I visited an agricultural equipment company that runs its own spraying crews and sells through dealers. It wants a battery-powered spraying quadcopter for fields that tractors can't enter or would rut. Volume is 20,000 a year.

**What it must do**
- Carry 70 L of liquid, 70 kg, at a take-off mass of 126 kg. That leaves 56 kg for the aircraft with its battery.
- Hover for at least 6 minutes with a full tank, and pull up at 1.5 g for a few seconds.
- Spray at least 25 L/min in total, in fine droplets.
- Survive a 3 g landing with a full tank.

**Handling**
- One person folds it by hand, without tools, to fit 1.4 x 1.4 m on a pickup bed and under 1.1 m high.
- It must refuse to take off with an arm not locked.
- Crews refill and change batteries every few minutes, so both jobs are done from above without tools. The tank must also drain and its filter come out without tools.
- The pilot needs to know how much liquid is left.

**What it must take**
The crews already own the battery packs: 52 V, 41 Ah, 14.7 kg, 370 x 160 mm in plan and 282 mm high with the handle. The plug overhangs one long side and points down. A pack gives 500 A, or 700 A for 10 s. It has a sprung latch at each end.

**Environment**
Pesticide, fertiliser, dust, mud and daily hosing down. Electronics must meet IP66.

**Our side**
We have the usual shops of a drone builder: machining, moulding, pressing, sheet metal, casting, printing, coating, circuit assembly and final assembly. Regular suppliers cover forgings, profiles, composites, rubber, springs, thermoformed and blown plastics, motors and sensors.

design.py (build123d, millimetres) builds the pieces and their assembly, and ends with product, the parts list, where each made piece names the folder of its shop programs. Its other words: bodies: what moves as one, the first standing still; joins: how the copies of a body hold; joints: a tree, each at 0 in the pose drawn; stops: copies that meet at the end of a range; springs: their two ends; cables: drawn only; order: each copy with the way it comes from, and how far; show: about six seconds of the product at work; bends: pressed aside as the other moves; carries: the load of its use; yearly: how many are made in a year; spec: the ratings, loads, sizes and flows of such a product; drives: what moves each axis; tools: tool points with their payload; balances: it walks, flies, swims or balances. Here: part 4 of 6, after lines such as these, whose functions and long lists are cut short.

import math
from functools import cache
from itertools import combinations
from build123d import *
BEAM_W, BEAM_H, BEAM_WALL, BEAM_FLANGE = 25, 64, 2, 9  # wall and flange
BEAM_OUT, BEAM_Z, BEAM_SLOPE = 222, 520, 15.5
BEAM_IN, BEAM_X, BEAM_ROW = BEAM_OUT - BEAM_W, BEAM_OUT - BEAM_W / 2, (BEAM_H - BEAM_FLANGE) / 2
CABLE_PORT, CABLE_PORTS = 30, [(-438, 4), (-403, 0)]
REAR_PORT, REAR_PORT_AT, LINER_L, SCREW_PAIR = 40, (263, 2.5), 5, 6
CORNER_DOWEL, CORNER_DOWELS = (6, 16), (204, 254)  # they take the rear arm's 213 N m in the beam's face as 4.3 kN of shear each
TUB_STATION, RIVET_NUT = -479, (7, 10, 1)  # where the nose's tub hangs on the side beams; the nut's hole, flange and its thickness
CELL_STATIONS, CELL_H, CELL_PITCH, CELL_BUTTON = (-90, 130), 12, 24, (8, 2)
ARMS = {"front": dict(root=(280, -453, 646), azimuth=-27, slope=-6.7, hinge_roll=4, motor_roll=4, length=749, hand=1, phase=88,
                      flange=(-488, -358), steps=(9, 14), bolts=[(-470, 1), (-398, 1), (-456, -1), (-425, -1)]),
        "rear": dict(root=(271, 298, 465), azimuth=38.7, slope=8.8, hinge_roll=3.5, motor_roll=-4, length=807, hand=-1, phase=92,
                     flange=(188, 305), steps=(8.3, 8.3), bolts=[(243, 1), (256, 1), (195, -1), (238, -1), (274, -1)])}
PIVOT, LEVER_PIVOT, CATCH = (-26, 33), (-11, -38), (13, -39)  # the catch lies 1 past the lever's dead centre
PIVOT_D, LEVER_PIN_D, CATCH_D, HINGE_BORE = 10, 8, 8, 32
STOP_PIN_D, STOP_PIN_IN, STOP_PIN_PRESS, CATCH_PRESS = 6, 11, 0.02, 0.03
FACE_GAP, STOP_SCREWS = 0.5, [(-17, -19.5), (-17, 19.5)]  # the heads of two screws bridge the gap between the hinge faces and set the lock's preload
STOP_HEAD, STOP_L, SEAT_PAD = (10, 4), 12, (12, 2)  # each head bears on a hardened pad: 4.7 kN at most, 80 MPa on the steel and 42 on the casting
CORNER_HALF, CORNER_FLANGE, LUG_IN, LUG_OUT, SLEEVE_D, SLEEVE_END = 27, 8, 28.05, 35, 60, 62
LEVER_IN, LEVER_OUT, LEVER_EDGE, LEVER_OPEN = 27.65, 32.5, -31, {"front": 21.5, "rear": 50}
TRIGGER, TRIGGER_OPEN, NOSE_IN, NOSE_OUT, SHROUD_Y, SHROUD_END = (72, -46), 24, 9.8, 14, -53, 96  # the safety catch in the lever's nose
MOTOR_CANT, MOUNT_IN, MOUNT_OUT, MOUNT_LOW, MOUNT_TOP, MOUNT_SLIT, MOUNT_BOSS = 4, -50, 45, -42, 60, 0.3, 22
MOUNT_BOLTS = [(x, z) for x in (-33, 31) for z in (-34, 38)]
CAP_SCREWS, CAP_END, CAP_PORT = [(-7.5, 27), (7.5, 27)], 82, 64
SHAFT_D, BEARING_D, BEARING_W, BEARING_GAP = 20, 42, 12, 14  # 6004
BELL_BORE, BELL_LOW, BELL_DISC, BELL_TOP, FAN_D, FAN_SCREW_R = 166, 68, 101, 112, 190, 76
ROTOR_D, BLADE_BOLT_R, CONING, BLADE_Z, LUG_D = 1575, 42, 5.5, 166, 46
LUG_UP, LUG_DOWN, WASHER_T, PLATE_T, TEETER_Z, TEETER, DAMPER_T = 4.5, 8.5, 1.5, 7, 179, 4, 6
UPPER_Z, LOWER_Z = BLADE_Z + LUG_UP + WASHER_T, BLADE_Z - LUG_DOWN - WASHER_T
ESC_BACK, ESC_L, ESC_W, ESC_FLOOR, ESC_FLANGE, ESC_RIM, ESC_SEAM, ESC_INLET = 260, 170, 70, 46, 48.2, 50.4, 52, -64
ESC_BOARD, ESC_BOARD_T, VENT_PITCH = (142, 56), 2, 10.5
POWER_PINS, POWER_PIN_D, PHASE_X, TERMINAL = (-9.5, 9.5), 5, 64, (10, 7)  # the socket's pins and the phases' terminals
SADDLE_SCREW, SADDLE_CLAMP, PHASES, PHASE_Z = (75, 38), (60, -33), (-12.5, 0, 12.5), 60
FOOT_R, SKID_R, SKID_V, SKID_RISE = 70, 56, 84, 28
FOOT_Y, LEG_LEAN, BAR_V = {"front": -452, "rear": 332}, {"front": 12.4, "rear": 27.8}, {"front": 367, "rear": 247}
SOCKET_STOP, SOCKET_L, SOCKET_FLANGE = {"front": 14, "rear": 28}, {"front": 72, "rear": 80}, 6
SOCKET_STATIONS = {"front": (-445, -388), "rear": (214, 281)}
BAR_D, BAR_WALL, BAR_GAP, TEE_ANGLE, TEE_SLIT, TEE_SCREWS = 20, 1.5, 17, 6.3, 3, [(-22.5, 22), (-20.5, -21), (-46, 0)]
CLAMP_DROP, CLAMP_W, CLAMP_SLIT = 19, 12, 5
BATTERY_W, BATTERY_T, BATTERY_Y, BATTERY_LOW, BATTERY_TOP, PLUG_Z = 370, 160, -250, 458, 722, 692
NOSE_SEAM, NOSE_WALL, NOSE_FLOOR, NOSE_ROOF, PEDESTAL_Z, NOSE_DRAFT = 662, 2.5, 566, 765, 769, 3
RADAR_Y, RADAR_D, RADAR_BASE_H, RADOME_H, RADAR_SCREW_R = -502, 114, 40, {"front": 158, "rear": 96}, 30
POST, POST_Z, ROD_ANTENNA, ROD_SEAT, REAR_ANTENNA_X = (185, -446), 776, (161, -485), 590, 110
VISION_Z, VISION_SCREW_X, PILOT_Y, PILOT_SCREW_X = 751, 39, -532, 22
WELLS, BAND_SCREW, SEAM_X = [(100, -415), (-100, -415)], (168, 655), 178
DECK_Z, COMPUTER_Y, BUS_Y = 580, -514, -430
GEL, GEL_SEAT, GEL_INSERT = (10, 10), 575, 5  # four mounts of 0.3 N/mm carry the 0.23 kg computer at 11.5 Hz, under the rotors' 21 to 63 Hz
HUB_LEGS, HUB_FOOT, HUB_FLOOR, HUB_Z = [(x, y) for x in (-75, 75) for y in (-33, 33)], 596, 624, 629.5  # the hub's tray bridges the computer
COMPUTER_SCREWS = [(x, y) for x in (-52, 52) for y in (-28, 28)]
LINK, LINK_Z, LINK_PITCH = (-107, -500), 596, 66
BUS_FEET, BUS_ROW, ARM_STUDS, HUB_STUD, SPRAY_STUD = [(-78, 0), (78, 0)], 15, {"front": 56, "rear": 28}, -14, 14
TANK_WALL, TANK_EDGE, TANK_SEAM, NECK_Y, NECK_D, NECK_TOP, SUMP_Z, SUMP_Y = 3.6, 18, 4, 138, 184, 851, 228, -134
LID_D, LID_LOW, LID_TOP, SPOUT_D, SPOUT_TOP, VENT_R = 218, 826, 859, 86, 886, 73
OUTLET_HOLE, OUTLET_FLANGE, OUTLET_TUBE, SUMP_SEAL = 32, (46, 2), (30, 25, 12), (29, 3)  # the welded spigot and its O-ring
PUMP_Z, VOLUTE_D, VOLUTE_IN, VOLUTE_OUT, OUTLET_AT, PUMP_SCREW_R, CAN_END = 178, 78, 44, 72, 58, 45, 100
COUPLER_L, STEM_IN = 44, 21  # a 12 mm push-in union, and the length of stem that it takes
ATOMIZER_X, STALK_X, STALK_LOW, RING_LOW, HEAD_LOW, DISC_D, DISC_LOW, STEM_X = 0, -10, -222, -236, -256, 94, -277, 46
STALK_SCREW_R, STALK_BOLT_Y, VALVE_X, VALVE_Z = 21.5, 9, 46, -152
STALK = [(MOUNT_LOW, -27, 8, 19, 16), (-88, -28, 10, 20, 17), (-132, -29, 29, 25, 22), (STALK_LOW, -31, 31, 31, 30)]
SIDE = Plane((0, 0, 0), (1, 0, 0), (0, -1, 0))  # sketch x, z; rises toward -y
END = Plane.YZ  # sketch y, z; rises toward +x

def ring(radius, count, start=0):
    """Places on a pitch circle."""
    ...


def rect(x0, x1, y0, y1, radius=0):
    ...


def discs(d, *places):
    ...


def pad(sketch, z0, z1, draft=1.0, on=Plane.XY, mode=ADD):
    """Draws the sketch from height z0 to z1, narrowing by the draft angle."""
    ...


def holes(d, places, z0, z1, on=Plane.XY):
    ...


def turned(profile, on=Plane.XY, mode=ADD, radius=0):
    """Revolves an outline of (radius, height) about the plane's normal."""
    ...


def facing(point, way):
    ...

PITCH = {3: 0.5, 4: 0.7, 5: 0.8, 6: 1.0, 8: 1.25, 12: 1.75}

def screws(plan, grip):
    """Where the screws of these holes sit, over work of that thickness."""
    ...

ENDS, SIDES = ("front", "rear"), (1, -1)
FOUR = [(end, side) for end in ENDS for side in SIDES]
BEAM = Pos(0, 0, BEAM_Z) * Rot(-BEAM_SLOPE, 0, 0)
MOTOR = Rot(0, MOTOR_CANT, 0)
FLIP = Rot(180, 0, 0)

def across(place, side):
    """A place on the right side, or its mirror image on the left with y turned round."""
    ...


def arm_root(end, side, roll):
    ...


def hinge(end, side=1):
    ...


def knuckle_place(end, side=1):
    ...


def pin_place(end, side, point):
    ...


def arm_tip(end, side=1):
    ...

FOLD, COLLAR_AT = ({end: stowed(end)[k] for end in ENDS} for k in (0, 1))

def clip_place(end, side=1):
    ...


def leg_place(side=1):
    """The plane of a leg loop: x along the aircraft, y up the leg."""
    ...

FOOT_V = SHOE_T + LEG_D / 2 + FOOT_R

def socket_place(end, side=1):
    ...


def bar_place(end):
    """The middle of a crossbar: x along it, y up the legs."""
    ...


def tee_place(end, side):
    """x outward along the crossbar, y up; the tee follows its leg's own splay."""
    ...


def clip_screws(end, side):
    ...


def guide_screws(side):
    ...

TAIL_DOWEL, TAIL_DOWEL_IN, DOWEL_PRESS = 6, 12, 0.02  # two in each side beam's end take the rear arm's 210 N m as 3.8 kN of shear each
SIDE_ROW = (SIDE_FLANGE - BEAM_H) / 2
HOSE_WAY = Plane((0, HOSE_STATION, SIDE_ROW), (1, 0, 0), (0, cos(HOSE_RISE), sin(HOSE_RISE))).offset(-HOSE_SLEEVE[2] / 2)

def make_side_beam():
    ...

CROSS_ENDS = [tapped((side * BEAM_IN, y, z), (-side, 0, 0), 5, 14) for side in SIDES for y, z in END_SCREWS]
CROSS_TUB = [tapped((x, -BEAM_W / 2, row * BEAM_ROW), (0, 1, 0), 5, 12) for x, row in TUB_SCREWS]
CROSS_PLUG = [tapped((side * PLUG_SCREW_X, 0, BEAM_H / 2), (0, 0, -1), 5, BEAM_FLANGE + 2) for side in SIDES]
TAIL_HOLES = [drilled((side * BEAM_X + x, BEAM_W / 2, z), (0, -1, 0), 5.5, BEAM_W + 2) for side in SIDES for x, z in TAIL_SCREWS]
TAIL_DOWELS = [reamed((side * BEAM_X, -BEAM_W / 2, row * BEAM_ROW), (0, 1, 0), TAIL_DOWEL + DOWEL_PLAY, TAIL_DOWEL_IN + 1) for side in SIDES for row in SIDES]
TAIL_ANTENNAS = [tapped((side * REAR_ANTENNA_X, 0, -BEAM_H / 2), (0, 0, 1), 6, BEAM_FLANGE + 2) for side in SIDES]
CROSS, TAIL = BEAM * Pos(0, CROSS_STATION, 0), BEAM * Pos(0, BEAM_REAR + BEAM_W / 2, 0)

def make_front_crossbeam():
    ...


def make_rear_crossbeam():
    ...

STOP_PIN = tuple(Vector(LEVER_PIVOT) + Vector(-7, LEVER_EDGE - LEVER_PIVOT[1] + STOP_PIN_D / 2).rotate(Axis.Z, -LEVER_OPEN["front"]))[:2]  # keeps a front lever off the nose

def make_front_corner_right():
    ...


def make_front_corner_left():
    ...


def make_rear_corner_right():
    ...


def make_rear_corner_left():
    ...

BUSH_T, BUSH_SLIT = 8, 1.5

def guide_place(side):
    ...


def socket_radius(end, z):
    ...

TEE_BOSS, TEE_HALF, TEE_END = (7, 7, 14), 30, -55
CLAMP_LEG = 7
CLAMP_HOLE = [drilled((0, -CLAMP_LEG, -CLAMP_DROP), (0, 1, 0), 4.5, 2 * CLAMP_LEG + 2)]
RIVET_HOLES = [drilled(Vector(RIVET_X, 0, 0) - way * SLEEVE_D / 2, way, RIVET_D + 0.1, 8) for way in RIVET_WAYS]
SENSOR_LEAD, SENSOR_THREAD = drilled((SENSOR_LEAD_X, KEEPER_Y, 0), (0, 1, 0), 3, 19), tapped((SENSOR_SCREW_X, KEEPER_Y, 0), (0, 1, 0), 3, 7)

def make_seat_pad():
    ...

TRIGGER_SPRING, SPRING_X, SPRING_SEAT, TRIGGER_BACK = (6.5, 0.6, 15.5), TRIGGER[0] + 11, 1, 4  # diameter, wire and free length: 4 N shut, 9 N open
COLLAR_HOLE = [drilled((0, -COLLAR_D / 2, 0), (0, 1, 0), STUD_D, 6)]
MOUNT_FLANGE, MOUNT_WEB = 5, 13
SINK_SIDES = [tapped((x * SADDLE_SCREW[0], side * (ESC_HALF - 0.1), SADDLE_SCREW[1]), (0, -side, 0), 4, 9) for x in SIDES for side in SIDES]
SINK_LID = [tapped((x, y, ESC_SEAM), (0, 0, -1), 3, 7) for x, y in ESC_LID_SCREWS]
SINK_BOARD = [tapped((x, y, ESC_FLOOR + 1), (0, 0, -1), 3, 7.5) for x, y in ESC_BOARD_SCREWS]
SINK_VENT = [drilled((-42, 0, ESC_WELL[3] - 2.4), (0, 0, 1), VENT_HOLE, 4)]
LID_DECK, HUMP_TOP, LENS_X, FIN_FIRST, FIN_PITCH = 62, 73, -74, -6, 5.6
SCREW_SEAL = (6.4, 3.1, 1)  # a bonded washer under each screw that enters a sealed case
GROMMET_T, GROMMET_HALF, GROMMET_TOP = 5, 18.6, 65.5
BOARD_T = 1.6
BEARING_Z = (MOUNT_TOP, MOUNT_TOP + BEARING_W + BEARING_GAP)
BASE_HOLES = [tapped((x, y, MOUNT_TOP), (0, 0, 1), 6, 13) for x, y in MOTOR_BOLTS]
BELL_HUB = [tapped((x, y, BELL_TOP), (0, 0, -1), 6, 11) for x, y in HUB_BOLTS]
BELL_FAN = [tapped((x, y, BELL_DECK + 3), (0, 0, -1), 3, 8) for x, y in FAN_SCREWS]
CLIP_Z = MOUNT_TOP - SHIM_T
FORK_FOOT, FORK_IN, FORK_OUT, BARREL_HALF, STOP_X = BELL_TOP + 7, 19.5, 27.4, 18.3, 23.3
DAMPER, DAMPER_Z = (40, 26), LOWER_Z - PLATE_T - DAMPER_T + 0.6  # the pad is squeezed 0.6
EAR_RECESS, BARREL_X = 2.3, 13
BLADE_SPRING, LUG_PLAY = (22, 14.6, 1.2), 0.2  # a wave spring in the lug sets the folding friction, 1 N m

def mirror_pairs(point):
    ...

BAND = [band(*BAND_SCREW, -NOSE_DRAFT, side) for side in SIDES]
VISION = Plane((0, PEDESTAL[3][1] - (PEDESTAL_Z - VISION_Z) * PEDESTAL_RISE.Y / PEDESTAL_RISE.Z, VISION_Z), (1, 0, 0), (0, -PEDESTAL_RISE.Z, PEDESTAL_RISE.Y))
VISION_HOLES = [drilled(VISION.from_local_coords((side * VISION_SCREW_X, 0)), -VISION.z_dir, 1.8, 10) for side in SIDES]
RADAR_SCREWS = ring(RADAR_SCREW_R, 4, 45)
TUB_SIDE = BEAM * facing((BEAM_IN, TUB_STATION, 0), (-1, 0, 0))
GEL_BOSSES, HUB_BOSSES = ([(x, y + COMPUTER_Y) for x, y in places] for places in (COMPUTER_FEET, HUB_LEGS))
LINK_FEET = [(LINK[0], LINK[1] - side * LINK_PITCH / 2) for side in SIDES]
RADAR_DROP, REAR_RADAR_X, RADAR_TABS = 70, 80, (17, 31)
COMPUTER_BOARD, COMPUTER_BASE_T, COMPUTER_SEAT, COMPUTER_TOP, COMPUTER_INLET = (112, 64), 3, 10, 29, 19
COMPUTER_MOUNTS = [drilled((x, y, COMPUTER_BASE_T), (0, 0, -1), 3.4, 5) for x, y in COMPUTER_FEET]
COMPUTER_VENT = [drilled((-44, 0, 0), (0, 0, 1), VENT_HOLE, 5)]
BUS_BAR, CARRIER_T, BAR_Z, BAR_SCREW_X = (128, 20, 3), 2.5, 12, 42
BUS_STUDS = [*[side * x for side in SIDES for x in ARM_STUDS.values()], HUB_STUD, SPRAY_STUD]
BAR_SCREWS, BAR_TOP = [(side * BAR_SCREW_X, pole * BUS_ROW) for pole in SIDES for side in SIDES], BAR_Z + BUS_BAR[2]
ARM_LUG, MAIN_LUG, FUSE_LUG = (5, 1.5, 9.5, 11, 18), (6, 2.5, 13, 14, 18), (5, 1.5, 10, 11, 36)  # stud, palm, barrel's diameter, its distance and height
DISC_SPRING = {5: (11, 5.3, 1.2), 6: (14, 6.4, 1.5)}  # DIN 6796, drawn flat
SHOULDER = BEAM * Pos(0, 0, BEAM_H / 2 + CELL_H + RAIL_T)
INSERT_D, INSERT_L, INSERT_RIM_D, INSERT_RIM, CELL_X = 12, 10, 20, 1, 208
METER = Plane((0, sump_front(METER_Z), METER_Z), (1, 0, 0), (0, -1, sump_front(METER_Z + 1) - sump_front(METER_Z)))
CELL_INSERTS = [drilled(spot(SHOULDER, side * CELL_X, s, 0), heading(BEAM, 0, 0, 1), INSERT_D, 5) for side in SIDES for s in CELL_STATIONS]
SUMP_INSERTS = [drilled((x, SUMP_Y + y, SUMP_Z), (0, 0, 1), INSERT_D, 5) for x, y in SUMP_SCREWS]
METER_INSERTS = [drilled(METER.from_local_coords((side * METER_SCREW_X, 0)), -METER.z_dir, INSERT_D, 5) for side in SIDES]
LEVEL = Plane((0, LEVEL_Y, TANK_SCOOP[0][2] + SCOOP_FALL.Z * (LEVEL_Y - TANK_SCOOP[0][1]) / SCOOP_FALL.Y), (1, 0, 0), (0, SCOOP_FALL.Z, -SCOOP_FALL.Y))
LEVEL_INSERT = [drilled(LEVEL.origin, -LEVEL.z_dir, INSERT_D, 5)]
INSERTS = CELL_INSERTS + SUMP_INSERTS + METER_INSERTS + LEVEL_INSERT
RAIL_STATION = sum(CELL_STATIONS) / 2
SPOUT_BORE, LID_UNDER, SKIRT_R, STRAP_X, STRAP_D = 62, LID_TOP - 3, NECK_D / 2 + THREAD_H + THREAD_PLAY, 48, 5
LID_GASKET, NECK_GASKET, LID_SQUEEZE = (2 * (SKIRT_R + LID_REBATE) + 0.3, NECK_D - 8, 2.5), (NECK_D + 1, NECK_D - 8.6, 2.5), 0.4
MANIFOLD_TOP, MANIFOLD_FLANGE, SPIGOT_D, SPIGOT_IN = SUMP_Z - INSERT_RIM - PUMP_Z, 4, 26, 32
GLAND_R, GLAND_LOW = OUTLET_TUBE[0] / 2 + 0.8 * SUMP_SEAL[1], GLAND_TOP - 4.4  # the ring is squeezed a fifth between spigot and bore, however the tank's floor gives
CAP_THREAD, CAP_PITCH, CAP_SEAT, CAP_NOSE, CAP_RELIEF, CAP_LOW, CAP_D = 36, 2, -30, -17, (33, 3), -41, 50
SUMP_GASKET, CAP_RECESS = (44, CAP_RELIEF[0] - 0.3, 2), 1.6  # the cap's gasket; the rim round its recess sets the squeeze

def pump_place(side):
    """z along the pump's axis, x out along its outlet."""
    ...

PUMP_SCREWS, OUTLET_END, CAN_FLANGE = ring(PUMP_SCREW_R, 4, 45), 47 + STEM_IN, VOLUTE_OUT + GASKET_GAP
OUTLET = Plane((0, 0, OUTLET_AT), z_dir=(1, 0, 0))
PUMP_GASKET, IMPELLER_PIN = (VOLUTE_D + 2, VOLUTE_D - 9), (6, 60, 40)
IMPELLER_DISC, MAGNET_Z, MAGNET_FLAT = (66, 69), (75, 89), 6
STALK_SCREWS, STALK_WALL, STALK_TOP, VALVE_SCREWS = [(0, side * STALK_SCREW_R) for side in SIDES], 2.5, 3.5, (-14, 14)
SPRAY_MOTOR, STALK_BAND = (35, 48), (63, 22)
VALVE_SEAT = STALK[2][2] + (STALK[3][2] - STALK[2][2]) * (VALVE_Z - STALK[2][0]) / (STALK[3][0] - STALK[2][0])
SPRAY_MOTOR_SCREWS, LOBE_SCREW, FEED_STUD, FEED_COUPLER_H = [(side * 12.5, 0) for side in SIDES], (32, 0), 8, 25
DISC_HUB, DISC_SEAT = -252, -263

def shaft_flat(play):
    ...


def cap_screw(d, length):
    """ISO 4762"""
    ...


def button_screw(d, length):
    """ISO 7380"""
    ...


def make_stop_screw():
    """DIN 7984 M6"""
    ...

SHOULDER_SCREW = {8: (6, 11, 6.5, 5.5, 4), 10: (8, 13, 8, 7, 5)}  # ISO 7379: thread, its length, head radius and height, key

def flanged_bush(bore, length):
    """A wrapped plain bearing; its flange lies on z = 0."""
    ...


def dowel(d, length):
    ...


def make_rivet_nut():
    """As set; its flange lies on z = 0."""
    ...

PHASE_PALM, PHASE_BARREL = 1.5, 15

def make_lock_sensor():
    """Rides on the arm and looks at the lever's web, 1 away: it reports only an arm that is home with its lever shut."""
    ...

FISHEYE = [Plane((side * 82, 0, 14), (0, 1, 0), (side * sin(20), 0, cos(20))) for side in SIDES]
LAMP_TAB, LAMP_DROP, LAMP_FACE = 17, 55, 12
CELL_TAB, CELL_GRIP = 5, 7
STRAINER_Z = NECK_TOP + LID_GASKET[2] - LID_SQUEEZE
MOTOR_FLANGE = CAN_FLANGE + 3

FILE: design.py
def make_spray_motor():
    r, top = SPRAY_MOTOR[0] / 2, STALK_LOW + SPRAY_MOTOR[1]
    with BuildPart() as p:
        turned([(3.03, STALK_LOW), (r, STALK_LOW), (r, top, 2), (0, top), (0, STALK_LOW + 30), (3.03, STALK_LOW + 30)])
        holes(3, SPRAY_MOTOR_SCREWS, STALK_LOW, STALK_LOW + 7)
    return p.part


def make_spray_shaft():
    with BuildPart() as p:
        pad(discs(6), STALK_LOW + 29.9, DISC_HUB + 0.5, 0)
        pad(shaft_flat(0), DISC_HUB + 0.5, DISC_SEAT, 0)
        holes(3, [(0, 0)], DISC_SEAT, DISC_SEAT + 8)
    return p.part


VALVE = Plane((VALVE_SEAT, 0, VALVE_Z), (0, 1, 0), (STALK[2][0] - STALK[3][0], 0, STALK[3][2] - STALK[2][2]))
VALVE_T, VALVE_FOOT = 25, 6


def make_valve():
    with BuildPart() as p:
        pad(rect(-9, 9, -20, 20, 5), 0, VALVE_T, 0)
        pad(discs(22, (0, 14)), -20, 9, 0, END)
        pad(discs(16.4, (0, VALVE_X - VALVE_SEAT)), -32, 32, 0, SIDE)
        holes(3.4, [(0, y) for y in VALVE_SCREWS], 0, VALVE_FOOT)
        holes(6, [(0, y) for y in VALVE_SCREWS], VALVE_FOOT, VALVE_T)
    return p.part


# ---------------------------------------------------------------- where the copies stand; arms count front right, front left, rear right, rear left
def within(frames, *places):
    return [frame * place for frame in frames for place in places or [Pos()]]


def down(x, y, z):
    return Pos(x, y, z) * FLIP


def behind(x, y, z):
    """Facing +y."""
    return facing((x, y, z), (0, 1, 0))


def before(x, y, z):
    """Facing -y."""
    return facing((x, y, z), (0, -1, 0))


HALF_TURN = Rot(0, 0, 180)
KNUCKLES = [knuckle_place(*arm) for arm in FOUR]
PIVOTS, LEVERS = ([pin_place(*arm, point) for arm in FOUR] for point in (PIVOT, LEVER_PIVOT))

TUBES = [arm_root(*arm, "motor_roll") for arm in FOUR]
COLLARS = [tube * Pos(round(COLLAR_AT[end]), 0, 0) * (FLIP if ARMS[end]["hand"] * side < 0 else Pos()) for tube, (end, side) in zip(TUBES, FOUR)]
TIPS = [arm_tip(*arm) for arm in FOUR]
CONTROLLERS, MOTORS = within(TIPS, Pos(-ESC_BACK, 0, 0)), within(TIPS, MOTOR)
ROTORS = [motor * Rot(0, 0, side * ARMS[end]["phase"]) for motor, (end, side) in zip(MOTORS, FOUR)]
BLADE_ROOTS = within(ROTORS, Pos(BLADE_BOLT_R, 0, 0), HALF_TURN * Pos(BLADE_BOLT_R, 0, 0))
SPRAYERS = within(TIPS[2:], Pos(ATOMIZER_X, 0, 0))
PUMPS = [pump_place(side) for side in SIDES]
SIDE_BEAMS = [BEAM * Pos(side * BEAM_X, 0, 0) for side in SIDES]
TUB_SIDES = [across(TUB_SIDE, side) for side in SIDES]
SOCKETS = [socket_place(*leg) for leg in FOUR]
TEES = [tee_place(*leg) for leg in FOUR]
CELLS = [across(BEAM * Pos(BEAM_X, s, BEAM_H / 2), side) for side in SIDES for s in CELL_STATIONS]
LAMP, TAIL_BAR = (Pos(bar_place(end).position) for end in ENDS)
BAR_CLAMPS = [LAMP * Pos(side * LAMP_TAB, 0, 0) for side in SIDES] + [TAIL_BAR * Pos(REAR_RADAR_X + x, 0, 0) for x in RADAR_TABS]
BRACKET = TAIL_BAR * Location(Plane((REAR_RADAR_X, 0, -RADAR_DROP), (0, 0, 1), (1, 0, 0)))
RADARS = [Pos(0, RADAR_Y, PEDESTAL_Z), BRACKET * FLIP]
COMPUTER, TRAY_PLACE, BUS, SUMP, NECK = Pos(0, COMPUTER_Y, GEL_SEAT + GEL[1]), Pos(0, COMPUTER_Y, 0), Pos(0, BUS_Y, DECK_Z), Pos(0, SUMP_Y, PUMP_Z), Pos(0, NECK_Y, 0)
STUDS, MAIN_STUDS = ([BUS * Pos(x, pole * BUS_ROW, BAR_TOP) * Rot(0, 0, pole * 90) for pole in (-1, 1) for x in row] for row in (BUS_STUDS, [0]))
GEL_PLACES = [Pos(x, y, GEL_SEAT) for x, y in GEL_BOSSES]
BOARD_Z, VALVES = ESC_FLOOR + 1, within(SPRAYERS, VALVE.location)
TERMINALS = within(CONTROLLERS, *[Pos(PHASE_X, y, BOARD_Z + ESC_BOARD_T) for y in PHASES])


def on_sides(places):
    return [across(place, side) for side in SIDES for place in places]


def leg_bolts(way):
    """On the outer (1) or the inner (-1) side of each socket."""
    z = {end: 14 - SOCKET_L[end] for end in ENDS}
    return [place for end in ENDS for place in on_sides([socket_place(end) * facing((way * (socket_radius(end, z[end]) + 0.11), 0, z[end]), (way, 0, 0))])]


def foot_screws(end, k):
    return on_sides([BEAM * down(BEAM_X, SOCKET_STATIONS[end][k], -BEAM_H / 2 - SOCKET_FLANGE)])


PLACES = {
    "Side beam": SIDE_BEAMS, "Front crossbeam": [CROSS], "Rear crossbeam": [TAIL],
    "Front corner right": KNUCKLES[:1], "Front corner left": [across(KNUCKLES[0], -1)], "Rear corner right": KNUCKLES[2:3], "Rear corner left": [across(KNUCKLES[2], -1)],
    "Corner screw": [place for end in ENDS for place in on_sides([BEAM * facing((BEAM_IN, s, row * BEAM_ROW), (-1, 0, 0)) for s, row in ARMS[end]["bolts"]])],
    "Crossbeam screw": within([CROSS], *screws(CROSS_ENDS, BEAM_W + CORNER_FLANGE)), "Tail screw": within([TAIL], *screws(TAIL_HOLES, 0)),
    "Corner dowel": on_sides([BEAM * facing((BEAM_OUT - CORNER_DOWEL[1] / 2, s, SIDE_ROW), (1, 0, 0)) for s in CORNER_DOWELS]),
    "Rivet nut": TUB_SIDES, "Tub side screw": within(TUB_SIDES, Pos(0, 0, RIVET_NUT[2] + NOSE_WALL + 0.15)),
    "Tail dowel": within([TAIL], *screws(TAIL_DOWELS, -TAIL_DOWEL_IN)),
    "Pivot bush": within(PIVOTS, Pos(0, 0, CORNER_HALF), down(0, 0, -CORNER_HALF)),
    "Stop screw": within(KNUCKLES, *[facing((-STOP_HEAD[1], y, z), (1, 0, 0)) for y, z in STOP_SCREWS]),
    "Seat pad": within(KNUCKLES, *[facing((0, y, z), (1, 0, 0)) for y, z in STOP_SCREWS]),
    "Stop pin": within(KNUCKLES[:2], Pos(*STOP_PIN, CORNER_HALF - STOP_PIN_IN), down(*STOP_PIN, STOP_PIN_IN - CORNER_HALF)),
    "Lead bush": [hinge(end, side) * Pos(PIVOT[0] - BUSH_T / 2, 0, 0) * Rot(0, 0, 90 - side * 90) * END.offset(-BUSH_T / 2).location for end, side in FOUR],
    "Port grommet": on_sides([BEAM * facing((BEAM_IN, s, z), (-1, 0, 0)) for s, z in CABLE_PORTS]), "Hose sleeve": within(SIDE_BEAMS, HOSE_WAY.location),
    "Port liner": on_sides([BEAM * facing((BEAM_OUT, *REAR_PORT_AT), (-1, 0, 0))]),
    "Arm clip": [clip_place(*arm) for arm in FOUR], "Clip screw": [place for arm in FOUR for place in clip_screws(*arm)],
    "Battery guide": [guide_place(side) for side in SIDES], "Guide screw": [place for side in SIDES for place in guide_screws(side)],
    "Battery socket": [Pos()], "Battery socket screw": within([CROSS], *screws(CROSS_PLUG, 6)), "Battery": [Pos(0, BATTERY_Y, 0)],
    "Battery latch": within([Pos(0, BATTERY_Y, 0)], Pos(), HALF_TURN),
    # landing gear
    "Front socket right": SOCKETS[:1], "Front socket left": SOCKETS[1:2], "Rear socket right": SOCKETS[2:3], "Rear socket left": SOCKETS[3:],
    "Socket screw": foot_screws("front", 0) + foot_screws("front", 1) + foot_screws("rear", 0),
    "Socket bolt": on_sides([BEAM * Pos(BEAM_X, SOCKET_STATIONS["rear"][1], BEAM_H / 2)]),
    "Leg": [leg_place(side) for side in SIDES], "Leg bolt": leg_bolts(1), "Leg nut": leg_bolts(-1),
    "Foot shoe": [leg_place(side) * Pos(FOOT_Y[end], FOOT_V - FOOT_R) for end, side in FOUR],
    "Front crossbar": [bar_place("front")], "Rear crossbar": [bar_place("rear")], "Tee": TEES,
    "Tee screw": within(TEES, *[Pos(x, y, TEE_BOSS[0]) for x, y in TEE_SCREWS[:2]]), "Crossbar screw": within(TEES, Pos(*TEE_SCREWS[2], TEE_BOSS[2])),
    "Tee nut": within(TEES, *[down(x, y, -z) for (x, y), z in zip(TEE_SCREWS, TEE_BOSS)]),
    "Bar clamp": BAR_CLAMPS, "Bar clamp screw": within(BAR_CLAMPS, *screws(CLAMP_HOLE, 0)), "Bar clamp nut": within(BAR_CLAMPS, behind(0, CLAMP_LEG, -CLAMP_DROP)),
    "Cable tie": [LAMP * Pos(x, 0, 0) for x in (-130, -70)], "Lamp": [LAMP], "Lamp lens": [LAMP], "Radar bracket": [BRACKET],
    # arms
    "Knuckle": KNUCKLES, "Catch pin": within(KNUCKLES, Pos(*CATCH, -LEVER_OUT)), "Pivot bolt": within(PIVOTS, Pos(0, 0, LUG_OUT)), "Pivot nut": within(PIVOTS, down(0, 0, -LUG_OUT)),
    "Lock lever": KNUCKLES, "Lever bolt": within(LEVERS, Pos(0, 0, LEVER_OUT)), "Lever nut": within(LEVERS, down(0, 0, -LEVER_OUT)),
    "Wave washer": within(LEVERS, Pos(0, 0, CORNER_HALF), down(0, 0, -CORNER_HALF)),
    "Trigger": within(KNUCKLES, Pos(TRIGGER)), "Trigger spring": within(KNUCKLES, behind(SPRING_X, SHROUD_Y - SPRING_SEAT, 0)),
    "Trigger bolt": within(KNUCKLES, Pos(*TRIGGER, NOSE_OUT - 0.1)), "Trigger nut": within(KNUCKLES, down(*TRIGGER, 0.1 - NOSE_OUT)),
    "Lock sensor": KNUCKLES, "Lock sensor screw": within(KNUCKLES, *screws([SENSOR_THREAD], 3)), "Tube rivet": within(KNUCKLES, *screws(RIVET_HOLES, 0)),
    "Front tube": TUBES[:2], "Rear tube": TUBES[2:], "Arm collar": COLLARS, "Collar stud": within(COLLARS, *screws(COLLAR_HOLE, 0)),
    "Mount plain": TIPS, "Mount threaded": TIPS, "Mount screw": within(TIPS, *[before(x, -MOUNT_BOSS, z) for x, z in MOUNT_BOLTS]),
    "End cap": TIPS, "End cap screw": within(TIPS, *[facing((MOUNT_OUT + 3, y, z), (1, 0, 0)) for y, z in CAP_SCREWS]),
    "Saddle": within(CONTROLLERS, Pos(), HALF_TURN),
    "Saddle screw": within(CONTROLLERS, *screws(SINK_SIDES, 3.1)),
    "Saddle clamp screw": within(within(CONTROLLERS, Pos(), HALF_TURN), before(SADDLE_CLAMP[0], -8, SADDLE_CLAMP[1])),
    "Controller sink": CONTROLLERS, "Thermal pad": within(CONTROLLERS, Pos(0, 0, ESC_FLOOR)), "Controller board": within(CONTROLLERS, Pos(0, 0, BOARD_Z)),
    "Controller board screw": within(CONTROLLERS, *screws(SINK_BOARD, ESC_BOARD_T)), "Controller socket": CONTROLLERS, "Controller plug": CONTROLLERS,
    "Phase terminal": TERMINALS, "Phase lug": within(TERMINALS, Pos(0, 0, TERMINAL[1])), "Phase screw": within(TERMINALS, Pos(0, 0, TERMINAL[1] + PHASE_PALM)),
    "Controller gasket": within(CONTROLLERS, Pos(0, 0, ESC_RIM)),
    "Controller lid": CONTROLLERS, "Grommet": within(CONTROLLERS, END.offset(ESC_L / 2 - GROMMET_T + 0.5).location),
    "Status lens": CONTROLLERS, "Controller lid screw": within(CONTROLLERS, *screws(SINK_LID, LID_DECK + SCREW_SEAL[2] - ESC_SEAM)),
    "Lid screw seal": within(CONTROLLERS, *screws(SINK_LID, LID_DECK - ESC_SEAM)), "Controller vent": within(CONTROLLERS, *screws(SINK_VENT, 0)),
    # motors and rotors
    "Motor base": MOTORS, "Motor screw": within(MOTORS, *screws(BASE_HOLES, MOUNT_FLANGE)), "Stator": MOTORS,
    "Bearing outer ring": within(MOTORS, *[Pos(0, 0, z) for z in BEARING_Z]), "Bearing inner ring": within(MOTORS, *[Pos(0, 0, z) for z in BEARING_Z]),
    "Bearing spacer": within(MOTORS, Pos(0, 0, MOUNT_TOP + BEARING_W)), "Inner spacer": within(MOTORS, Pos(0, 0, MOUNT_TOP + BEARING_W)), "Shim": within(ROTORS, Pos(0, 0, CLIP_Z)),
    "Bell": ROTORS, "Magnet ring": ROTORS, "Motor shaft": ROTORS, "Circlip": within(ROTORS, Pos(0, 0, CLIP_Z)),
    "Fan cover": ROTORS, "Fan screw": within(ROTORS, *screws(BELL_FAN, 2)), "Hub fork": ROTORS, "Hub screw": within(ROTORS, *screws(BELL_HUB, FORK_FOOT - BELL_TOP)),
    "Teeter pad": within(ROTORS, Pos(0, 0, DAMPER_Z)), "Teeter bolt": within(ROTORS, before(0, -FORK_OUT - 0.1, TEETER_Z)), "Teeter nut": within(ROTORS, behind(0, FORK_OUT + 0.1, TEETER_Z)),
    "Upper clamp": ROTORS, "Lower clamp": ROTORS, "Teeter bush": within(ROTORS, before(0, -BARREL_HALF, TEETER_Z), behind(0, BARREL_HALF, TEETER_Z)),
    "Blade sleeve": within(BLADE_ROOTS, Pos(0, 0, LOWER_Z)), "Blade washer": within(BLADE_ROOTS, Pos(0, 0, LOWER_Z), Pos(0, 0, UPPER_Z - WASHER_T)),
    "Blade spring": within(BLADE_ROOTS, Pos(0, 0, UPPER_Z - WASHER_T - BLADE_SPRING[2])),
    "Blade bolt": within(BLADE_ROOTS, Pos(0, 0, UPPER_Z + PLATE_T - EAR_RECESS)), "Blade nut": within(BLADE_ROOTS, down(0, 0, LOWER_Z - PLATE_T + EAR_RECESS)),
    **dict.fromkeys(("Blade anticlockwise", "Blade core anticlockwise"), within(BLADE_ROOTS[:2] + BLADE_ROOTS[6:], Pos(0, 0, BLADE_Z))),
    **dict.fromkeys(("Blade clockwise", "Blade core clockwise"), within(BLADE_ROOTS[2:6], Pos(0, 0, BLADE_Z))),
    # nose
    "Nose tub": [Pos()], "Tub screw": within([CROSS], *screws(CROSS_TUB, NOSE_WALL)), "Nose cowl": [Pos()], "Cowl screw": [Pos(x, y, NOSE_ROOF) for x, y in WELLS],
    "Band screw": BAND,
    "Radar base": RADARS[:1], "Rear radar base": RADARS[1:], "Front radar": RADARS[:1], "Rear radar": RADARS[1:], "Front radome": RADARS[:1], "Rear radome": RADARS[1:],
    "Radar screw": [radar * down(x, y, -grip) for radar, grip in zip(RADARS, (NOSE_WALL, 3.5)) for x, y in RADAR_SCREWS],
    "Satellite antenna": [Pos(x, y, POST_Z) for x, y in mirror_pairs(POST)], "Antenna nut": [down(x, y, POST_Z - NOSE_WALL) for x, y in mirror_pairs(POST)],
    "Rod antenna": [down(x, y, ROD_SEAT) for x, y in mirror_pairs(ROD_ANTENNA)] + within([TAIL], *screws(TAIL_ANTENNAS, 0)),
    "Rod antenna nut": [Pos(x, y, ROD_SEAT + NOSE_WALL) for x, y in mirror_pairs(ROD_ANTENNA)],
    "Vision bar": [VISION.location], "Fisheye": [VISION.location * lens.location for lens in FISHEYE], "Vision screw": screws(VISION_HOLES, 18),
    "Pilot camera": [Pos(0, PILOT_Y, NOSE_FLOOR)], "Pilot camera screw": [down(x, y, NOSE_FLOOR - 6) for x, y in mirror_pairs((PILOT_SCREW_X, PILOT_Y))],
    "Mount insert": GEL_PLACES, "Gel mount": GEL_PLACES, "Gel mount nut": within([COMPUTER], *screws(COMPUTER_MOUNTS, 0)),
    "Computer base": [COMPUTER], "Flight board": [COMPUTER * Pos(0, 0, COMPUTER_SEAT)], "Computer gasket": [COMPUTER * Pos(0, 0, COMPUTER_BASE_T)], "Computer cover": [COMPUTER],
    "Computer screw seal": [COMPUTER * Pos(x, y, COMPUTER_TOP) for x, y in COMPUTER_SCREWS], "Computer screw": [COMPUTER * Pos(x, y, COMPUTER_TOP + SCREW_SEAL[2]) for x, y in COMPUTER_SCREWS],
    "Computer vent": within([COMPUTER], *screws(COMPUTER_VENT, 0)),
    "Hub tray": [TRAY_PLACE], "Hub board": [TRAY_PLACE * Pos(0, 0, HUB_Z)], "Hub board screw": [TRAY_PLACE * Pos(x, y, HUB_Z + BOARD_T) for x, y in COMPUTER_SCREWS], "Hub potting": [TRAY_PLACE],
    "Deck screw": [Pos(x, y, HUB_FOOT + 2.5) for x, y in HUB_BOSSES] + [BUS * Pos(x, y, CARRIER_T) for x, y in BUS_FEET],
    "Radio link": [Pos(*LINK, LINK_Z)], "Link screw": [Pos(x, y, LINK_Z + 3) for x, y in LINK_FEET], "Computer grommet": [COMPUTER * facing((55, 0, COMPUTER_INLET), (1, 0, 0))],
    "Bus carrier": [BUS], "Bus cover": [BUS], "Bus bar": [BUS * Pos(0, side * BUS_ROW, BAR_Z) for side in SIDES], "Bus bar screw": [BUS * Pos(x, y, BAR_TOP) for x, y in BAR_SCREWS],
    "Cable lug": STUDS[:-2], "Hub fuse": STUDS[-2:-1], "Spray fuse": STUDS[-1:], "Main lug": MAIN_STUDS,
    "Lug spring": within(STUDS, Pos(0, 0, ARM_LUG[1])), "Lug screw": within(STUDS, Pos(0, 0, ARM_LUG[1] + DISC_SPRING[5][2])), "Lug nut": within(STUDS, down(0, 0, -BUS_BAR[2])),
    "Main lug spring": within(MAIN_STUDS, Pos(0, 0, MAIN_LUG[1])), "Main lug screw": within(MAIN_STUDS, Pos(0, 0, MAIN_LUG[1] + DISC_SPRING[6][2])),
    "Main lug nut": within(MAIN_STUDS, down(0, 0, -BUS_BAR[2])),
    # tank, pumps and atomizers
    "Tank": [Pos()], "Tank insert": screws(INSERTS, 0), "Tank rail": on_sides([SHOULDER * Pos(CELL_X, RAIL_STATION, 0)]), "Load cell": CELLS, "Cell screw": screws(CELL_INSERTS, CELL_GRIP),
    "Cell tab screw": within(CELLS, *[facing((BEAM_W / 2 + CELL_TAB, y, z), (1, 0, 0)) for y, z in mirror_pairs((CELL_PITCH / 2, BEAM_ROW - BEAM_H / 2))]),
    "Spray controller": [METER.location], "Spray controller screw": screws(METER_INSERTS, 5), "Level sensor": [LEVEL.location], "Level sensor screw": screws(LEVEL_INSERT, 5),
    "Neck gasket": [NECK * Pos(0, 0, NECK_TOP - LID_SQUEEZE)], "Strainer": [NECK * Pos(0, 0, STRAINER_Z)], "Lid gasket": [NECK * Pos(0, 0, LID_UNDER - LID_GASKET[2])], "Tank lid": [NECK], "Lid ring": [NECK], "Spout cap": [NECK],
    "Breather": [NECK * Pos(x, y, LID_TOP - 4.5) for x, y in ring(VENT_R, 4)],
    "Manifold": [SUMP], "Sump spigot": [Pos(0, SUMP_Y, SUMP_Z)], "Sump seal": [SUMP * Pos(0, 0, GLAND_LOW + SUMP_SEAL[1] / 2)],
    "Filter cap": [SUMP], "Sump filter": [SUMP], "Sump gasket": [SUMP * Pos(0, 0, CAP_SEAT)], "Manifold screw": screws(SUMP_INSERTS, MANIFOLD_FLANGE + INSERT_RIM),
    "Pump coupler": within(PUMPS, OUTLET.offset(OUTLET_END - STEM_IN).location),
    "Pump casing": PUMPS, "Pump gasket": within(PUMPS, Pos(0, 0, VOLUTE_OUT)), "Pump can": PUMPS, "Impeller": PUMPS, "Impeller magnet": within(PUMPS, Pos(0, 0, MAGNET_Z[0])),
    "Impeller bush": within(PUMPS, Pos(0, 0, IMPELLER_PIN[1] + 0.3)), "Impeller pin": within(PUMPS, Pos(0, 0, IMPELLER_PIN[1])), "Pump motor": PUMPS, "Pump rotor": PUMPS, "Pump screw": within(PUMPS, *[Pos(x, y, MOTOR_FLANGE + 4) for x, y in PUMP_SCREWS]),
    "Stalk": SPRAYERS, "Stalk screw": within(SPRAYERS, *[down(STALK_X, side * STALK_BOLT_Y, MOUNT_LOW - STALK_TOP) for side in SIDES]),
    "Valve": VALVES, "Valve screw": within(VALVES, *[Pos(0, y, VALVE_FOOT) for y in VALVE_SCREWS]),
    "Feed ring": SPRAYERS, "Spray head": SPRAYERS, "Spray motor": SPRAYERS, "Spray shaft": SPRAYERS, "Spray disc": SPRAYERS,
    "Head gasket": within(SPRAYERS, Pos(0, 0, RING_LOW)), "Lobe screw": within(SPRAYERS, down(*LOBE_SCREW, RING_LOW - 2.8)),
    "Feed coupler": within(SPRAYERS, Pos(STEM_X, 0, STALK_LOW)), "Sealing washer": within(SPRAYERS, *[down(x, y, STALK_LOW - 3) for x, y in SPRAY_MOTOR_SCREWS]),
    "Spray motor screw": within(SPRAYERS, *[down(x, y, STALK_LOW - 3.5) for x, y in SPRAY_MOTOR_SCREWS]),

    "Spray head screw": within(SPRAYERS, *[down(x, y, RING_LOW - 2.8) for x, y in STALK_SCREWS]), "Disc screw": within(SPRAYERS, down(0, 0, DISC_SEAT - 2.5)),
}


def copies(name, piece):
    return [place * piece for place in PLACES[name]]


# ---------------------------------------------------------------- pieces
def thread(male, d, start, end, pitch=None):
    return {"male": male, "d": d, "pitch": pitch or PITCH[d], "from": start, "to": end}


def made(folder, material, finish, **more):
    return {"folder": folder, "material": material, "finish": finish, **more}


def standard(name):
    """Screws for tapped holes come with a locking patch."""
    return {"bought": name, "finish": "stainless steel"}


def high_tensile(name):
    """Class 12.9, or 10.9 for the stop screws, for the joints that carry the arms."""
    return {"bought": name, "finish": "zinc steel"}


def unit(name, finish, grams, **more):
    return {"bought": name, "finish": finish, "grams": grams, **more}


def shoulder_bolt(d, length):
    size, run = SHOULDER_SCREW[d][:2]
    return {**high_tensile(f"shoulder screw ISO 7379 {d} x {length}, class 12.9, zinc flake"), "material": "alloy steel 42CrMo4", "threads": [thread(True, size, (0, 0, -length), (0, 0, -length - run))]}


PACK = "lithium-ion battery 14S 52 V 41 Ah, 500 A and 700 A for 10 s, protected by its management board, with thermistors, fuse, switch, CAN and two latches"
BONDED_SEAL = unit("bonded sealing washer M3, 3.1 x 6.4 x 1, stainless with an EPDM lip", "stainless steel", 0.2, material="stainless steel 304")
MEMBRANE = unit("self-adhesive ePTFE vent membrane 10 mm, IP67", "white plastic", 0.1, material="PET")
PIECES = {
    "Side beam": made("side_beam", "aluminium 6061-T6", "#2a2c2e paint"),
    "Front crossbeam": made("front_crossbeam", "aluminium 6061-T6", "#2a2c2e paint"),
    "Rear crossbeam": made("rear_crossbeam", "aluminium 6061-T6", "#2a2c2e paint"),
    "Front corner right": made("front_corner_right", "aluminium 7075-T6", "#1c1d1f paint"),
    "Front corner left": made("front_corner_left", "aluminium 7075-T6", "#1c1d1f paint"),
    "Rear corner right": made("rear_corner_right", "aluminium 7075-T6", "#1c1d1f paint"),
    "Rear corner left": made("rear_corner_left", "aluminium 7075-T6", "#1c1d1f paint"),
    "Corner screw": high_tensile("ISO4762 M5x35"),
    "Crossbeam screw": high_tensile("ISO4762 M5x45"),
    "Tail screw": high_tensile("ISO4762 M5x35"),
    "Tail dowel": standard("ISO2338 6x24"),
    "Corner dowel": standard("ISO2338 6x16"),
    "Rivet nut": unit("blind rivet nut M5, knurled, flat head, aluminium", "aluminium", 1, material="aluminium", set=True, threads=[thread(False, 5, (0, 0, -4), (0, 0, -10))]),
    "Pivot bush": unit("flanged plain bush 10 x 12 x 16", "bronze", 6, material="bronze"),
    "Lock sensor": unit("flat inductive proximity switch 20 x 8 x 7, 1.5 mm range, 12 V, IP67", "black plastic", 4),
    "Lock sensor screw": standard("ISO7380 M3x8"),
    "Stop screw": {**high_tensile("low-head cap screw DIN 7984 M6 x 12, class 10.9, zinc flake, with a locking patch"), "material": "alloy steel 42CrMo4", "threads": [thread(True, 6, (0, 0, 0), (0, 0, -STOP_L))]},
    "Seat pad": made("seat_pad", "stainless steel 420", "stainless steel"),
    "Stop pin": standard("ISO2338 6x16"),
    "Lead bush": made("lead_bush", "rubber EPDM", "black rubber"),
    "Port grommet": unit("rubber cable grommet 28 x 30 x 2", "black rubber", 1, material="rubber EPDM"),
    "Port liner": unit("rubber protective sleeve 38 x 40 x 5", "black rubber", 1, material="rubber EPDM"),
    "Hose sleeve": unit("rubber protective sleeve 17 x 19 x 54", "black rubber", 3, material="rubber EPDM"),
    "Arm clip": made("arm_clip", "PA6-GF30", "#202123 plastic"),
    "Clip screw": standard("ISO4762 M5x16"),
    "Battery guide": made("battery_guide", "PA6-GF30", "#202123 plastic"),
    "Guide screw": standard("ISO7380 M5x16"),
    "Battery socket": unit("sealed battery socket 80 V 500 A, 700 A for 10 s, with floating power, pre-charge and CAN contacts", "#202123 plastic", 260),
    "Battery socket screw": standard("ISO4762 M5x14"),
    "Battery": unit(PACK, "#9a9ca0 plastic", 14660, material="PC"),
    "Battery latch": unit(PACK, "#9a9ca0 plastic", 20, material="PC"),
    "Front socket right": made("front_socket_right", "aluminium A380", "#1c1d1f paint"),
    "Front socket left": made("front_socket_left", "aluminium A380", "#1c1d1f paint"),
    "Rear socket right": made("rear_socket_right", "aluminium A380", "#1c1d1f paint"),
    "Rear socket left": made("rear_socket_left", "aluminium A380", "#1c1d1f paint"),
    "Socket screw": standard("ISO4762 M5x16"),
    "Socket bolt": standard("ISO4762 M5x70"),
    "Leg": made("leg", "aluminium 6061-T6", "#1c1d1f paint"),
    "Leg bolt": standard("ISO7380 M5x45"),
    "Leg nut": standard("ISO7040 M5"),
    "Foot shoe": made("foot_shoe", "TPU", "#202123 plastic"),
    "Front crossbar": made("front_crossbar", "aluminium 6061-T6", "#1c1d1f paint"),
    "Rear crossbar": made("rear_crossbar", "aluminium 6061-T6", "#1c1d1f paint"),
    "Tee": made("tee", "aluminium A380", "#1c1d1f paint"),
    "Tee screw": standard("ISO7380 M4x20"),
    "Crossbar screw": standard("ISO7380 M4x35"),
    "Tee nut": standard("ISO10511 M4"),
    "Bar clamp": made("bar_clamp", "PA6-GF30", "#202123 plastic"),
    "Bar clamp screw": standard("ISO7380 M4x20"),
    "Bar clamp nut": standard("ISO10511 M4"),
    "Lamp": unit("LED lamp 24 to 100 V 20 W IP67", "#202123 plastic", 150),
    "Lamp lens": unit("LED lamp 24 to 100 V 20 W IP67", "#d8d6cc plastic", 10),
    "Cable tie": unit("cable tie 4.8 x 120", "black plastic", 1, material="PA6", flexible=True),
    "Radar bracket": made("radar_bracket", "PA6-GF30", "#202123 plastic"),
    "Knuckle": made("knuckle", "aluminium A380", "#1c1d1f paint"),
    "Catch pin": {**standard("hardened dowel pin ISO 8734 8 x 65, stainless C1"), "material": "stainless steel 420"},
    "Pivot bolt": shoulder_bolt(10, 70),
    "Pivot nut": standard("ISO7040 M8"),
    "Lock lever": made("lock_lever", "alloy steel 42CrMo4", "#1c1d1f paint"),
    "Lever bolt": shoulder_bolt(8, 65),
    "Lever nut": standard("ISO7040 M6"),
    "Wave washer": standard("DIN137 M8"),
    "Trigger": made("trigger", "PA6-GF30", "#202123 plastic"),
    "Trigger spring": made("trigger_spring", "stainless steel 304", "stainless steel"),
    "Trigger bolt": standard("ISO7380 M4x35"),
    "Trigger nut": standard("ISO10511 M4"),
    "Tube rivet": unit("blind rivet ISO 15983 4.8 x 12, stainless", "stainless steel", 2, material="stainless steel 304", set=True),
    "Front tube": unit("woven carbon tube 52 x 2, 764 long, drilled, with a glass ply at both ends", "#4a4b4d plastic", 370, material="carbon fibre"),
    "Rear tube": unit("woven carbon tube 52 x 2, 822 long, drilled, with a glass ply at both ends", "#4a4b4d plastic", 400, material="carbon fibre"),
    "Arm collar": made("arm_collar", "rubber EPDM", "black rubber"),
    "Collar stud": unit("nylon push rivet 3 x 5", "#4a4b4d plastic", 0.2, material="PA6"),
    "Mount plain": made("mount_plain", "aluminium A380", "#1c1d1f paint"),
    "Mount threaded": made("mount_threaded", "aluminium A380", "#1c1d1f paint"),
    "Mount screw": standard("ISO4762 M5x35"),
    "End cap": made("end_cap", "PA6-GF30", "#202123 plastic"),
    "End cap screw": standard("ISO4762 M3x8"),
    "Saddle": made("saddle", "PA6-GF30", "#202123 plastic"),
    "Saddle screw": standard("ISO7380 M4x10"),
    "Saddle clamp screw": standard("TAPPING 3.5x16"),
    "Controller sink": made("controller_sink", "aluminium A380", "#1c1d1f paint"),
    "Thermal pad": made("thermal_pad", "silicone", "grey rubber"),
    "Controller board": made("controller_board", "FR4", "green"),
    "Controller board screw": standard("ISO7380 M3x8"),
    "Controller socket": unit("sealed keyed connector, 2 poles of 150 A, 200 A for 10 s, and 5 signal contacts", "#202123 plastic", 9),
    "Controller plug": unit("sealed keyed connector, 2 poles of 150 A, 200 A for 10 s, and 5 signal contacts", "#202123 plastic", 10),
    "Phase terminal": unit("board power terminal M5, 180 A, 250 A for 10 s", "tin", 5, material="brass", threads=[thread(False, 5, (0, 0, 0), (0, 0, TERMINAL[1]))]),
    "Phase lug": unit("cable lug 10 mm2 M5", "tin", 4, material="copper"),
    "Phase screw": standard("ISO7380 M5x8"),
    "Controller gasket": made("controller_gasket", "foam", "black rubber"),  # closed-cell EPDM
    "Controller lid": made("controller_lid", "aluminium A380", "#8e9094 paint"),
    "Grommet": made("grommet", "rubber EPDM", "black rubber"),
    "Status lens": made("status_lens", "PC", "#b4b6ba plastic"),
    "Controller lid screw": standard("ISO7380 M3x16"),
    "Lid screw seal": BONDED_SEAL,
    "Controller vent": MEMBRANE,
    "Motor base": made("motor_base", "aluminium A380", "#1c1d1f paint"),
    "Motor screw": standard("ISO4762 M6x16"),
    "Stator": unit("frameless motor 155 x 22, 65 rpm/V, 52 V 4400 W", "copper", 1250),
    "Bearing outer ring": standard("BEARING 6004"),
    "Bearing inner ring": standard("BEARING 6004"),
    "Bearing spacer": made("bearing_spacer", "aluminium 6061-T6", "aluminium"),
    "Inner spacer": made("inner_spacer", "aluminium 6061-T6", "aluminium"),
    "Bell": made("bell", "aluminium A380", "#cfd0d2 paint"),
    "Magnet ring": unit("frameless motor 155 x 22, 65 rpm/V, 52 V 4400 W", "steel", 420),
    "Motor shaft": made("motor_shaft", "stainless steel 303", "stainless steel"),
    "Shim": unit("shim ring DIN 988 20 x 26 x 0.5", "stainless steel", 0.8, material="stainless steel 304"),
    "Circlip": unit("circlip DIN 471 20", "blackened steel", 1.5, material="spring steel", flexible=True),
    "Fan cover": made("fan_cover", "PA6-GF30", "#cfd0d2 plastic"),
    "Fan screw": standard("ISO7380 M3x8"),
    "Hub fork": made("hub_fork", "aluminium A380", "#1c1d1f paint"),
    "Hub screw": standard("ISO4762 M6x16"),
    "Teeter pad": made("teeter_pad", "rubber EPDM", "black rubber"),
    "Teeter bolt": shoulder_bolt(8, 55),
    "Teeter nut": standard("ISO7040 M6"),
    "Upper clamp": made("upper_clamp", "aluminium 7075-T6", "#1c1d1f paint"),
    "Lower clamp": made("lower_clamp", "aluminium 7075-T6", "#1c1d1f paint"),
    "Teeter bush": unit("flanged bronze-backed PTFE bush 8 x 10 x 10, for 1.8 MPa m/s dry", "bronze", 3, material="bronze"),
    "Blade sleeve": unit("stainless spacer 14 x 10.1 x 16", "stainless steel", 9, material="stainless steel 304"),
    "Blade washer": made("blade_washer", "PET", "#e6e2d6 plastic"),
    "Blade spring": unit("wave spring washer 14.6 x 22, free height 2.2, 200 N at 1.2", "stainless steel", 1, material="stainless spring steel 301"),
    "Blade bolt": shoulder_bolt(10, 25),
    "Blade nut": standard("ISO7040 M8"),
    "Blade anticlockwise": made("blade_anticlockwise", "PA6-GF30", "#303133 plastic"),
    "Blade clockwise": made("blade_clockwise", "PA6-GF30", "#303133 plastic"),
    "Blade core anticlockwise": made("blade_core_anticlockwise", "PA6-GF30", "#303133 plastic"),
    "Blade core clockwise": made("blade_core_clockwise", "PA6-GF30", "#303133 plastic"),
    "Nose tub": made("nose_tub", "ASA", "#8e9094 plastic"),
    "Tub screw": standard("ISO7380 M5x12"),
    "Tub side screw": standard("ISO7380 M5x16"),
    "Nose cowl": made("nose_cowl", "ASA", "#8e9094 plastic"),
    "Cowl screw": standard("TAPPING 3.5x13"),
    "Band screw": standard("TAPPING 2.2x13"),
    "Radar base": made("radar_base", "PA6-GF30", "#38393b plastic"),
    "Rear radar base": made("radar_base", "PA6-GF30", "#96989c plastic"),
    "Front radar": unit("rotating millimetre-wave radar 24 V 15 W", "#202123 plastic", 340, threads=[thread(False, 4, (x, y, 3), (x, y, 12)) for x, y in RADAR_SCREWS]),
    "Rear radar": unit("rotating millimetre-wave radar 24 V 12 W", "#202123 plastic", 280, threads=[thread(False, 4, (x, y, 3), (x, y, 12)) for x, y in RADAR_SCREWS]),
    "Front radome": made("front_radome", "ASA", "#96989c plastic"),
    "Rear radome": made("rear_radome", "ASA", "#96989c plastic"),
    "Radar screw": standard("ISO4762 M4x12"),
    "Satellite antenna": unit("RTK satellite receiver with antenna and compass, CAN, 24 V 1 W, with M12 stud", "#96989c plastic", 45, threads=[thread(True, 12, (0, 0, 0), (0, 0, -11))]),
    "Antenna nut": standard("ISO4035 M12"),
    "Rod antenna": unit("rod antenna 2.4 and 5.8 GHz with M6 stud", "#202123 plastic", 12, threads=[thread(True, 6, (0, 0, 0), (0, 0, -8))]),
    "Rod antenna nut": standard("ISO4035 M6"),
    "Vision bar": unit("stereo fisheye camera module, video and 12 V 3 W over coax", "#38393b plastic", 110),
    "Fisheye": unit("stereo fisheye camera module, video and 12 V 3 W over coax", "#0c0d12 plastic", 3),
    "Vision screw": standard("TAPPING 2.2x25"),
    "Pilot camera": unit("low-light pilot camera with downward fisheye, video and 12 V 3 W over coax", "#a8a9ac plastic", 70),
    "Pilot camera screw": standard("TAPPING 2.9x16"),
    "Computer base": made("computer_base", "aluminium A380", "aluminium"),
    "Flight board": made("flight_board", "FR4", "green"),
    "Computer cover": made("computer_cover", "aluminium A380", "aluminium"),
    "Computer grommet": unit("rubber cable grommet 4 x 11 x 7", "black rubber", 0.7, material="rubber EPDM"),
    "Hub board": made("hub_board", "FR4", "green"),
    "Hub tray": made("hub_tray", "PA6-GF30 V0", "#202123 plastic"),
    "Hub board screw": standard("TAPPING 2.9x6.5"),
    "Hub potting": unit("two-part polyurethane potting resin, UL 94 V-0", "black plastic", 90, material="polyurethane"),
    "Computer gasket": made("computer_gasket", "foam", "black rubber"),  # closed-cell EPDM
    "Computer screw": standard("ISO7380 M3x25"),
    "Computer screw seal": BONDED_SEAL,
    "Computer vent": MEMBRANE,
    "Mount insert": {"bought": "INSERT M3x5"},
    "Gel mount": unit("silicone gel vibration mount 10 x 10, 0.3 N/mm, with two M3 studs", "blue rubber", 2, material="silicone",
                      threads=[thread(True, 3, (0, 0, 0), (0, 0, -GEL_INSERT)), thread(True, 3, (0, 0, GEL[1]), (0, 0, GEL[1] + 8))]),
    "Gel mount nut": standard("ISO10511 M3"),
    "Deck screw": standard("TAPPING 3.5x13"),
    "Radio link": unit("sealed video and control link 2.4 and 5.8 GHz, 2 km, with vision processor, two coax camera inputs and four antenna ports, 24 V 8 W", "aluminium", 95, material="aluminium"),
    "Link screw": standard("TAPPING 3.5x13"),
    "Bus carrier": made("bus_carrier", "PA6-GF30 V0", "#202123 plastic"),
    "Bus cover": made("bus_cover", "silicone", "black rubber"),
    "Bus bar": made("bus_bar", "copper", "tin"),
    "Bus bar screw": standard("TAPPING 3.5x13"),
    "Cable lug": unit("sleeved right-angle cable lug 10 mm2 M5", "tin", 7, material="copper"),
    "Hub fuse": unit("sleeved stud-mounted fuse 80 V 5 A, M5", "tin", 12, material="copper"),
    "Spray fuse": unit("sleeved stud-mounted fuse 80 V 40 A, M5", "tin", 12, material="copper"),
    "Main lug": unit("sleeved right-angle cable lug 50 mm2 M6", "tin", 22, material="copper"),
    "Lug spring": unit("conical spring washer DIN 6796 5", "stainless steel", 0.7, material="spring steel"),
    "Main lug spring": unit("conical spring washer DIN 6796 6", "stainless steel", 1.4, material="spring steel"),
    "Lug screw": standard("ISO4762 M5x14"),
    "Lug nut": standard("ISO7040 M5"),
    "Main lug screw": standard("ISO4762 M6x16"),
    "Main lug nut": standard("ISO7040 M6"),
    "Tank": made("tank", "HDPE", "#dedede plastic"),
    "Tank insert": unit("flanged spin-weld plug 12 x 10 round a blind stainless M5 insert", "#dedede plastic", 3, material="HDPE", threads=[thread(False, 5, (0, 0, INSERT_RIM), (0, 0, 1.2 - INSERT_L))]),
    "Tank rail": made("tank_rail", "aluminium 6061-T6", "#2a2c2e paint"),
    "Load cell": unit("load cell 50 kg", "#1c1d1f paint", 55),
    "Cell screw": standard("ISO4762 M5x14"),
    "Cell tab screw": standard("ISO4762 M5x16"),
    "Spray controller": unit("spray controller 52 V 30 A with two flow meters, two pump drivers and fused outputs", "#202123 plastic", 280),
    "Spray controller screw": standard("ISO4762 M5x12"),
    "Level sensor": unit("radar level sensor 5 V, which reads through the wall", "#202123 plastic", 25),
    "Level sensor screw": standard("ISO4762 M5x12"),
    "Neck gasket": made("neck_gasket", "rubber EPDM", "black rubber"),
    "Strainer": unit("filler strainer 183 mm", "white plastic", 45, material="PP"),
    "Lid gasket": made("lid_gasket", "rubber EPDM", "black rubber"),
    "Tank lid": made("tank_lid", "PP", "#a2a3a6 plastic"),
    "Lid ring": made("lid_ring", "PP", "#a2a3a6 plastic"),
    "Spout cap": made("spout_cap", "TPU", "#f57f2a plastic"),
    "Breather": unit("push-in breather valve 6 mm", "#6a6b6e plastic", 1, material="rubber EPDM"),
    "Manifold": made("manifold", "PP-GF30", "#202123 plastic", threads=[thread(False, CAP_THREAD, (0, 0, CAP_SEAT + CAP_RECESS), (0, 0, CAP_NOSE), CAP_PITCH)]),
    "Sump spigot": made("sump_spigot", "HDPE", "#dedede plastic"),
    "Sump seal": {"bought": "ORING 29x3", "finish": "black rubber", "material": "rubber FKM"},
    "Filter cap": made("filter_cap", "PP-GF30", "#202123 plastic", threads=[thread(True, CAP_THREAD, (0, 0, CAP_SEAT + CAP_RELIEF[1]), (0, 0, CAP_NOSE), CAP_PITCH)]),
    "Sump filter": unit("line filter screen 28 x 66, 50 mesh stainless on a PP frame", "blue plastic", 6, material="PP"),
    "Sump gasket": made("sump_gasket", "rubber EPDM", "black rubber"),
    "Manifold screw": standard("ISO4762 M5x12"),
    "Pump coupler": unit("push-in straight coupler 12 mm, with collets and O-rings", "#202123 plastic", 9, material="acetal (POM)"),
    "Pump casing": made("pump_casing", "PP-GF30", "#202123 plastic"),
    "Pump gasket": made("pump_gasket", "rubber EPDM", "black rubber"),
    "Pump can": made("pump_can", "PP-GF30", "#202123 plastic"),
    "Impeller": made("impeller", "PP-GF30", "#202123 plastic"),
    "Impeller magnet": unit("ring magnet 32 x 14 x 14 in a PP jacket with a D bore", "black plastic", 50, material="PP-GF30"),
    "Impeller bush": unit("carbon-graphite bush 6 x 9 x 31", "black plastic", 2, material="carbon graphite"),
    "Impeller pin": unit("alumina pump shaft 6 x 40 with a thrust collar", "white plastic", 5, material="ceramic"),
    "Pump motor": unit("brushless pump motor 52 V 150 W with drive magnet", "#202123 plastic", 260),
    "Pump rotor": unit("brushless pump motor 52 V 150 W with drive magnet", "steel", 150),
    "Pump screw": standard("TAPPING 3.5x19"),
    "Stalk": made("stalk", "aluminium A380", "#1c1d1f paint"),
    "Stalk screw": standard("ISO4762 M4x10"),
    "Valve": unit("solenoid valve 12 V 4 W, normally closed", "#202123 plastic", 60),
    "Valve screw": standard("ISO4762 M3x12"),
    "Feed ring": made("feed_ring", "PP-GF30", "#f26a1b plastic"),
    "Spray head": made("spray_head", "PP-GF30", "#202123 plastic"),
    "Head gasket": made("head_gasket", "rubber EPDM", "black rubber"),
    "Spray motor": unit("sealed brushless motor 52 V 350 W with driver and thermal cut-back", "aluminium", 150, threads=[thread(False, 3, (x, y, STALK_LOW), (x, y, STALK_LOW + 7)) for x, y in SPRAY_MOTOR_SCREWS]),
    "Spray shaft": unit("sealed brushless motor 52 V 350 W with driver and thermal cut-back", "stainless steel", 15, threads=[thread(False, 3, (0, 0, DISC_SEAT), (0, 0, DISC_SEAT + 8))]),
    "Spray disc": made("spray_disc", "PP-GF30", "#202123 plastic"),
    "Feed coupler": unit("push-in fitting 12 mm with M12x1.5 stud, collet and O-rings, white", "#f2f2f2 plastic", 8, material="acetal (POM)", threads=[thread(True, 12, (0, 0, 0), (0, 0, -FEED_STUD), 1.5)]),
    "Sealing washer": {"bought": "NYLON M3"},
    "Spray motor screw": standard("ISO4762 M3x8"),
    "Spray head screw": standard("ISO7380 M3x25"),
    "Lobe screw": standard("TAPPING 2.2x13"),
    "Disc screw": standard("ISO4762 M3x8"),
}


if __name__ == "__main__":
    assembly = Compound(children=[
        *copies("Side beam", make_side_beam()),  # Side beam
        *copies("Front crossbeam", make_front_crossbeam()),  # Front crossbeam
        *copies("Rear crossbeam", make_rear_crossbeam()),  # Rear crossbeam
        *copies("Front corner right", make_front_corner_right()),  # Front corner right
        *copies("Front corner left", make_front_corner_left()),  # Front corner left
        *copies("Rear corner right", make_rear_corner_right()),  # Rear corner right
        *copies("Rear corner left", make_rear_corner_left()),  # Rear corner left
        *copies("Corner screw", cap_screw(5, 35)),  # Corner screw
        *copies("Crossbeam screw", cap_screw(5, 45)),  # Crossbeam screw
        *copies("Tail screw", cap_screw(5, 35)),  # Tail screw
        *copies("Tail dowel", dowel(TAIL_DOWEL, 2 * TAIL_DOWEL_IN)),  # Tail dowel
        *copies("Corner dowel", dowel(*CORNER_DOWEL)),  # Corner dowel
        *copies("Rivet nut", make_rivet_nut()),  # Rivet nut
        *copies("Pivot bush", flanged_bush(PIVOT_D, 15)),  # Pivot bush
        *copies("Lock sensor", make_lock_sensor()),  # Lock sensor
        *copies("Lock sensor screw", button_screw(3, 8)),  # Lock sensor screw
        *copies("Stop screw", make_stop_screw()),  # Stop screw
        *copies("Seat pad", make_seat_pad()),  # Seat pad
        *copies("Stop pin", dowel(STOP_PIN_D, 16)),  # Stop pin
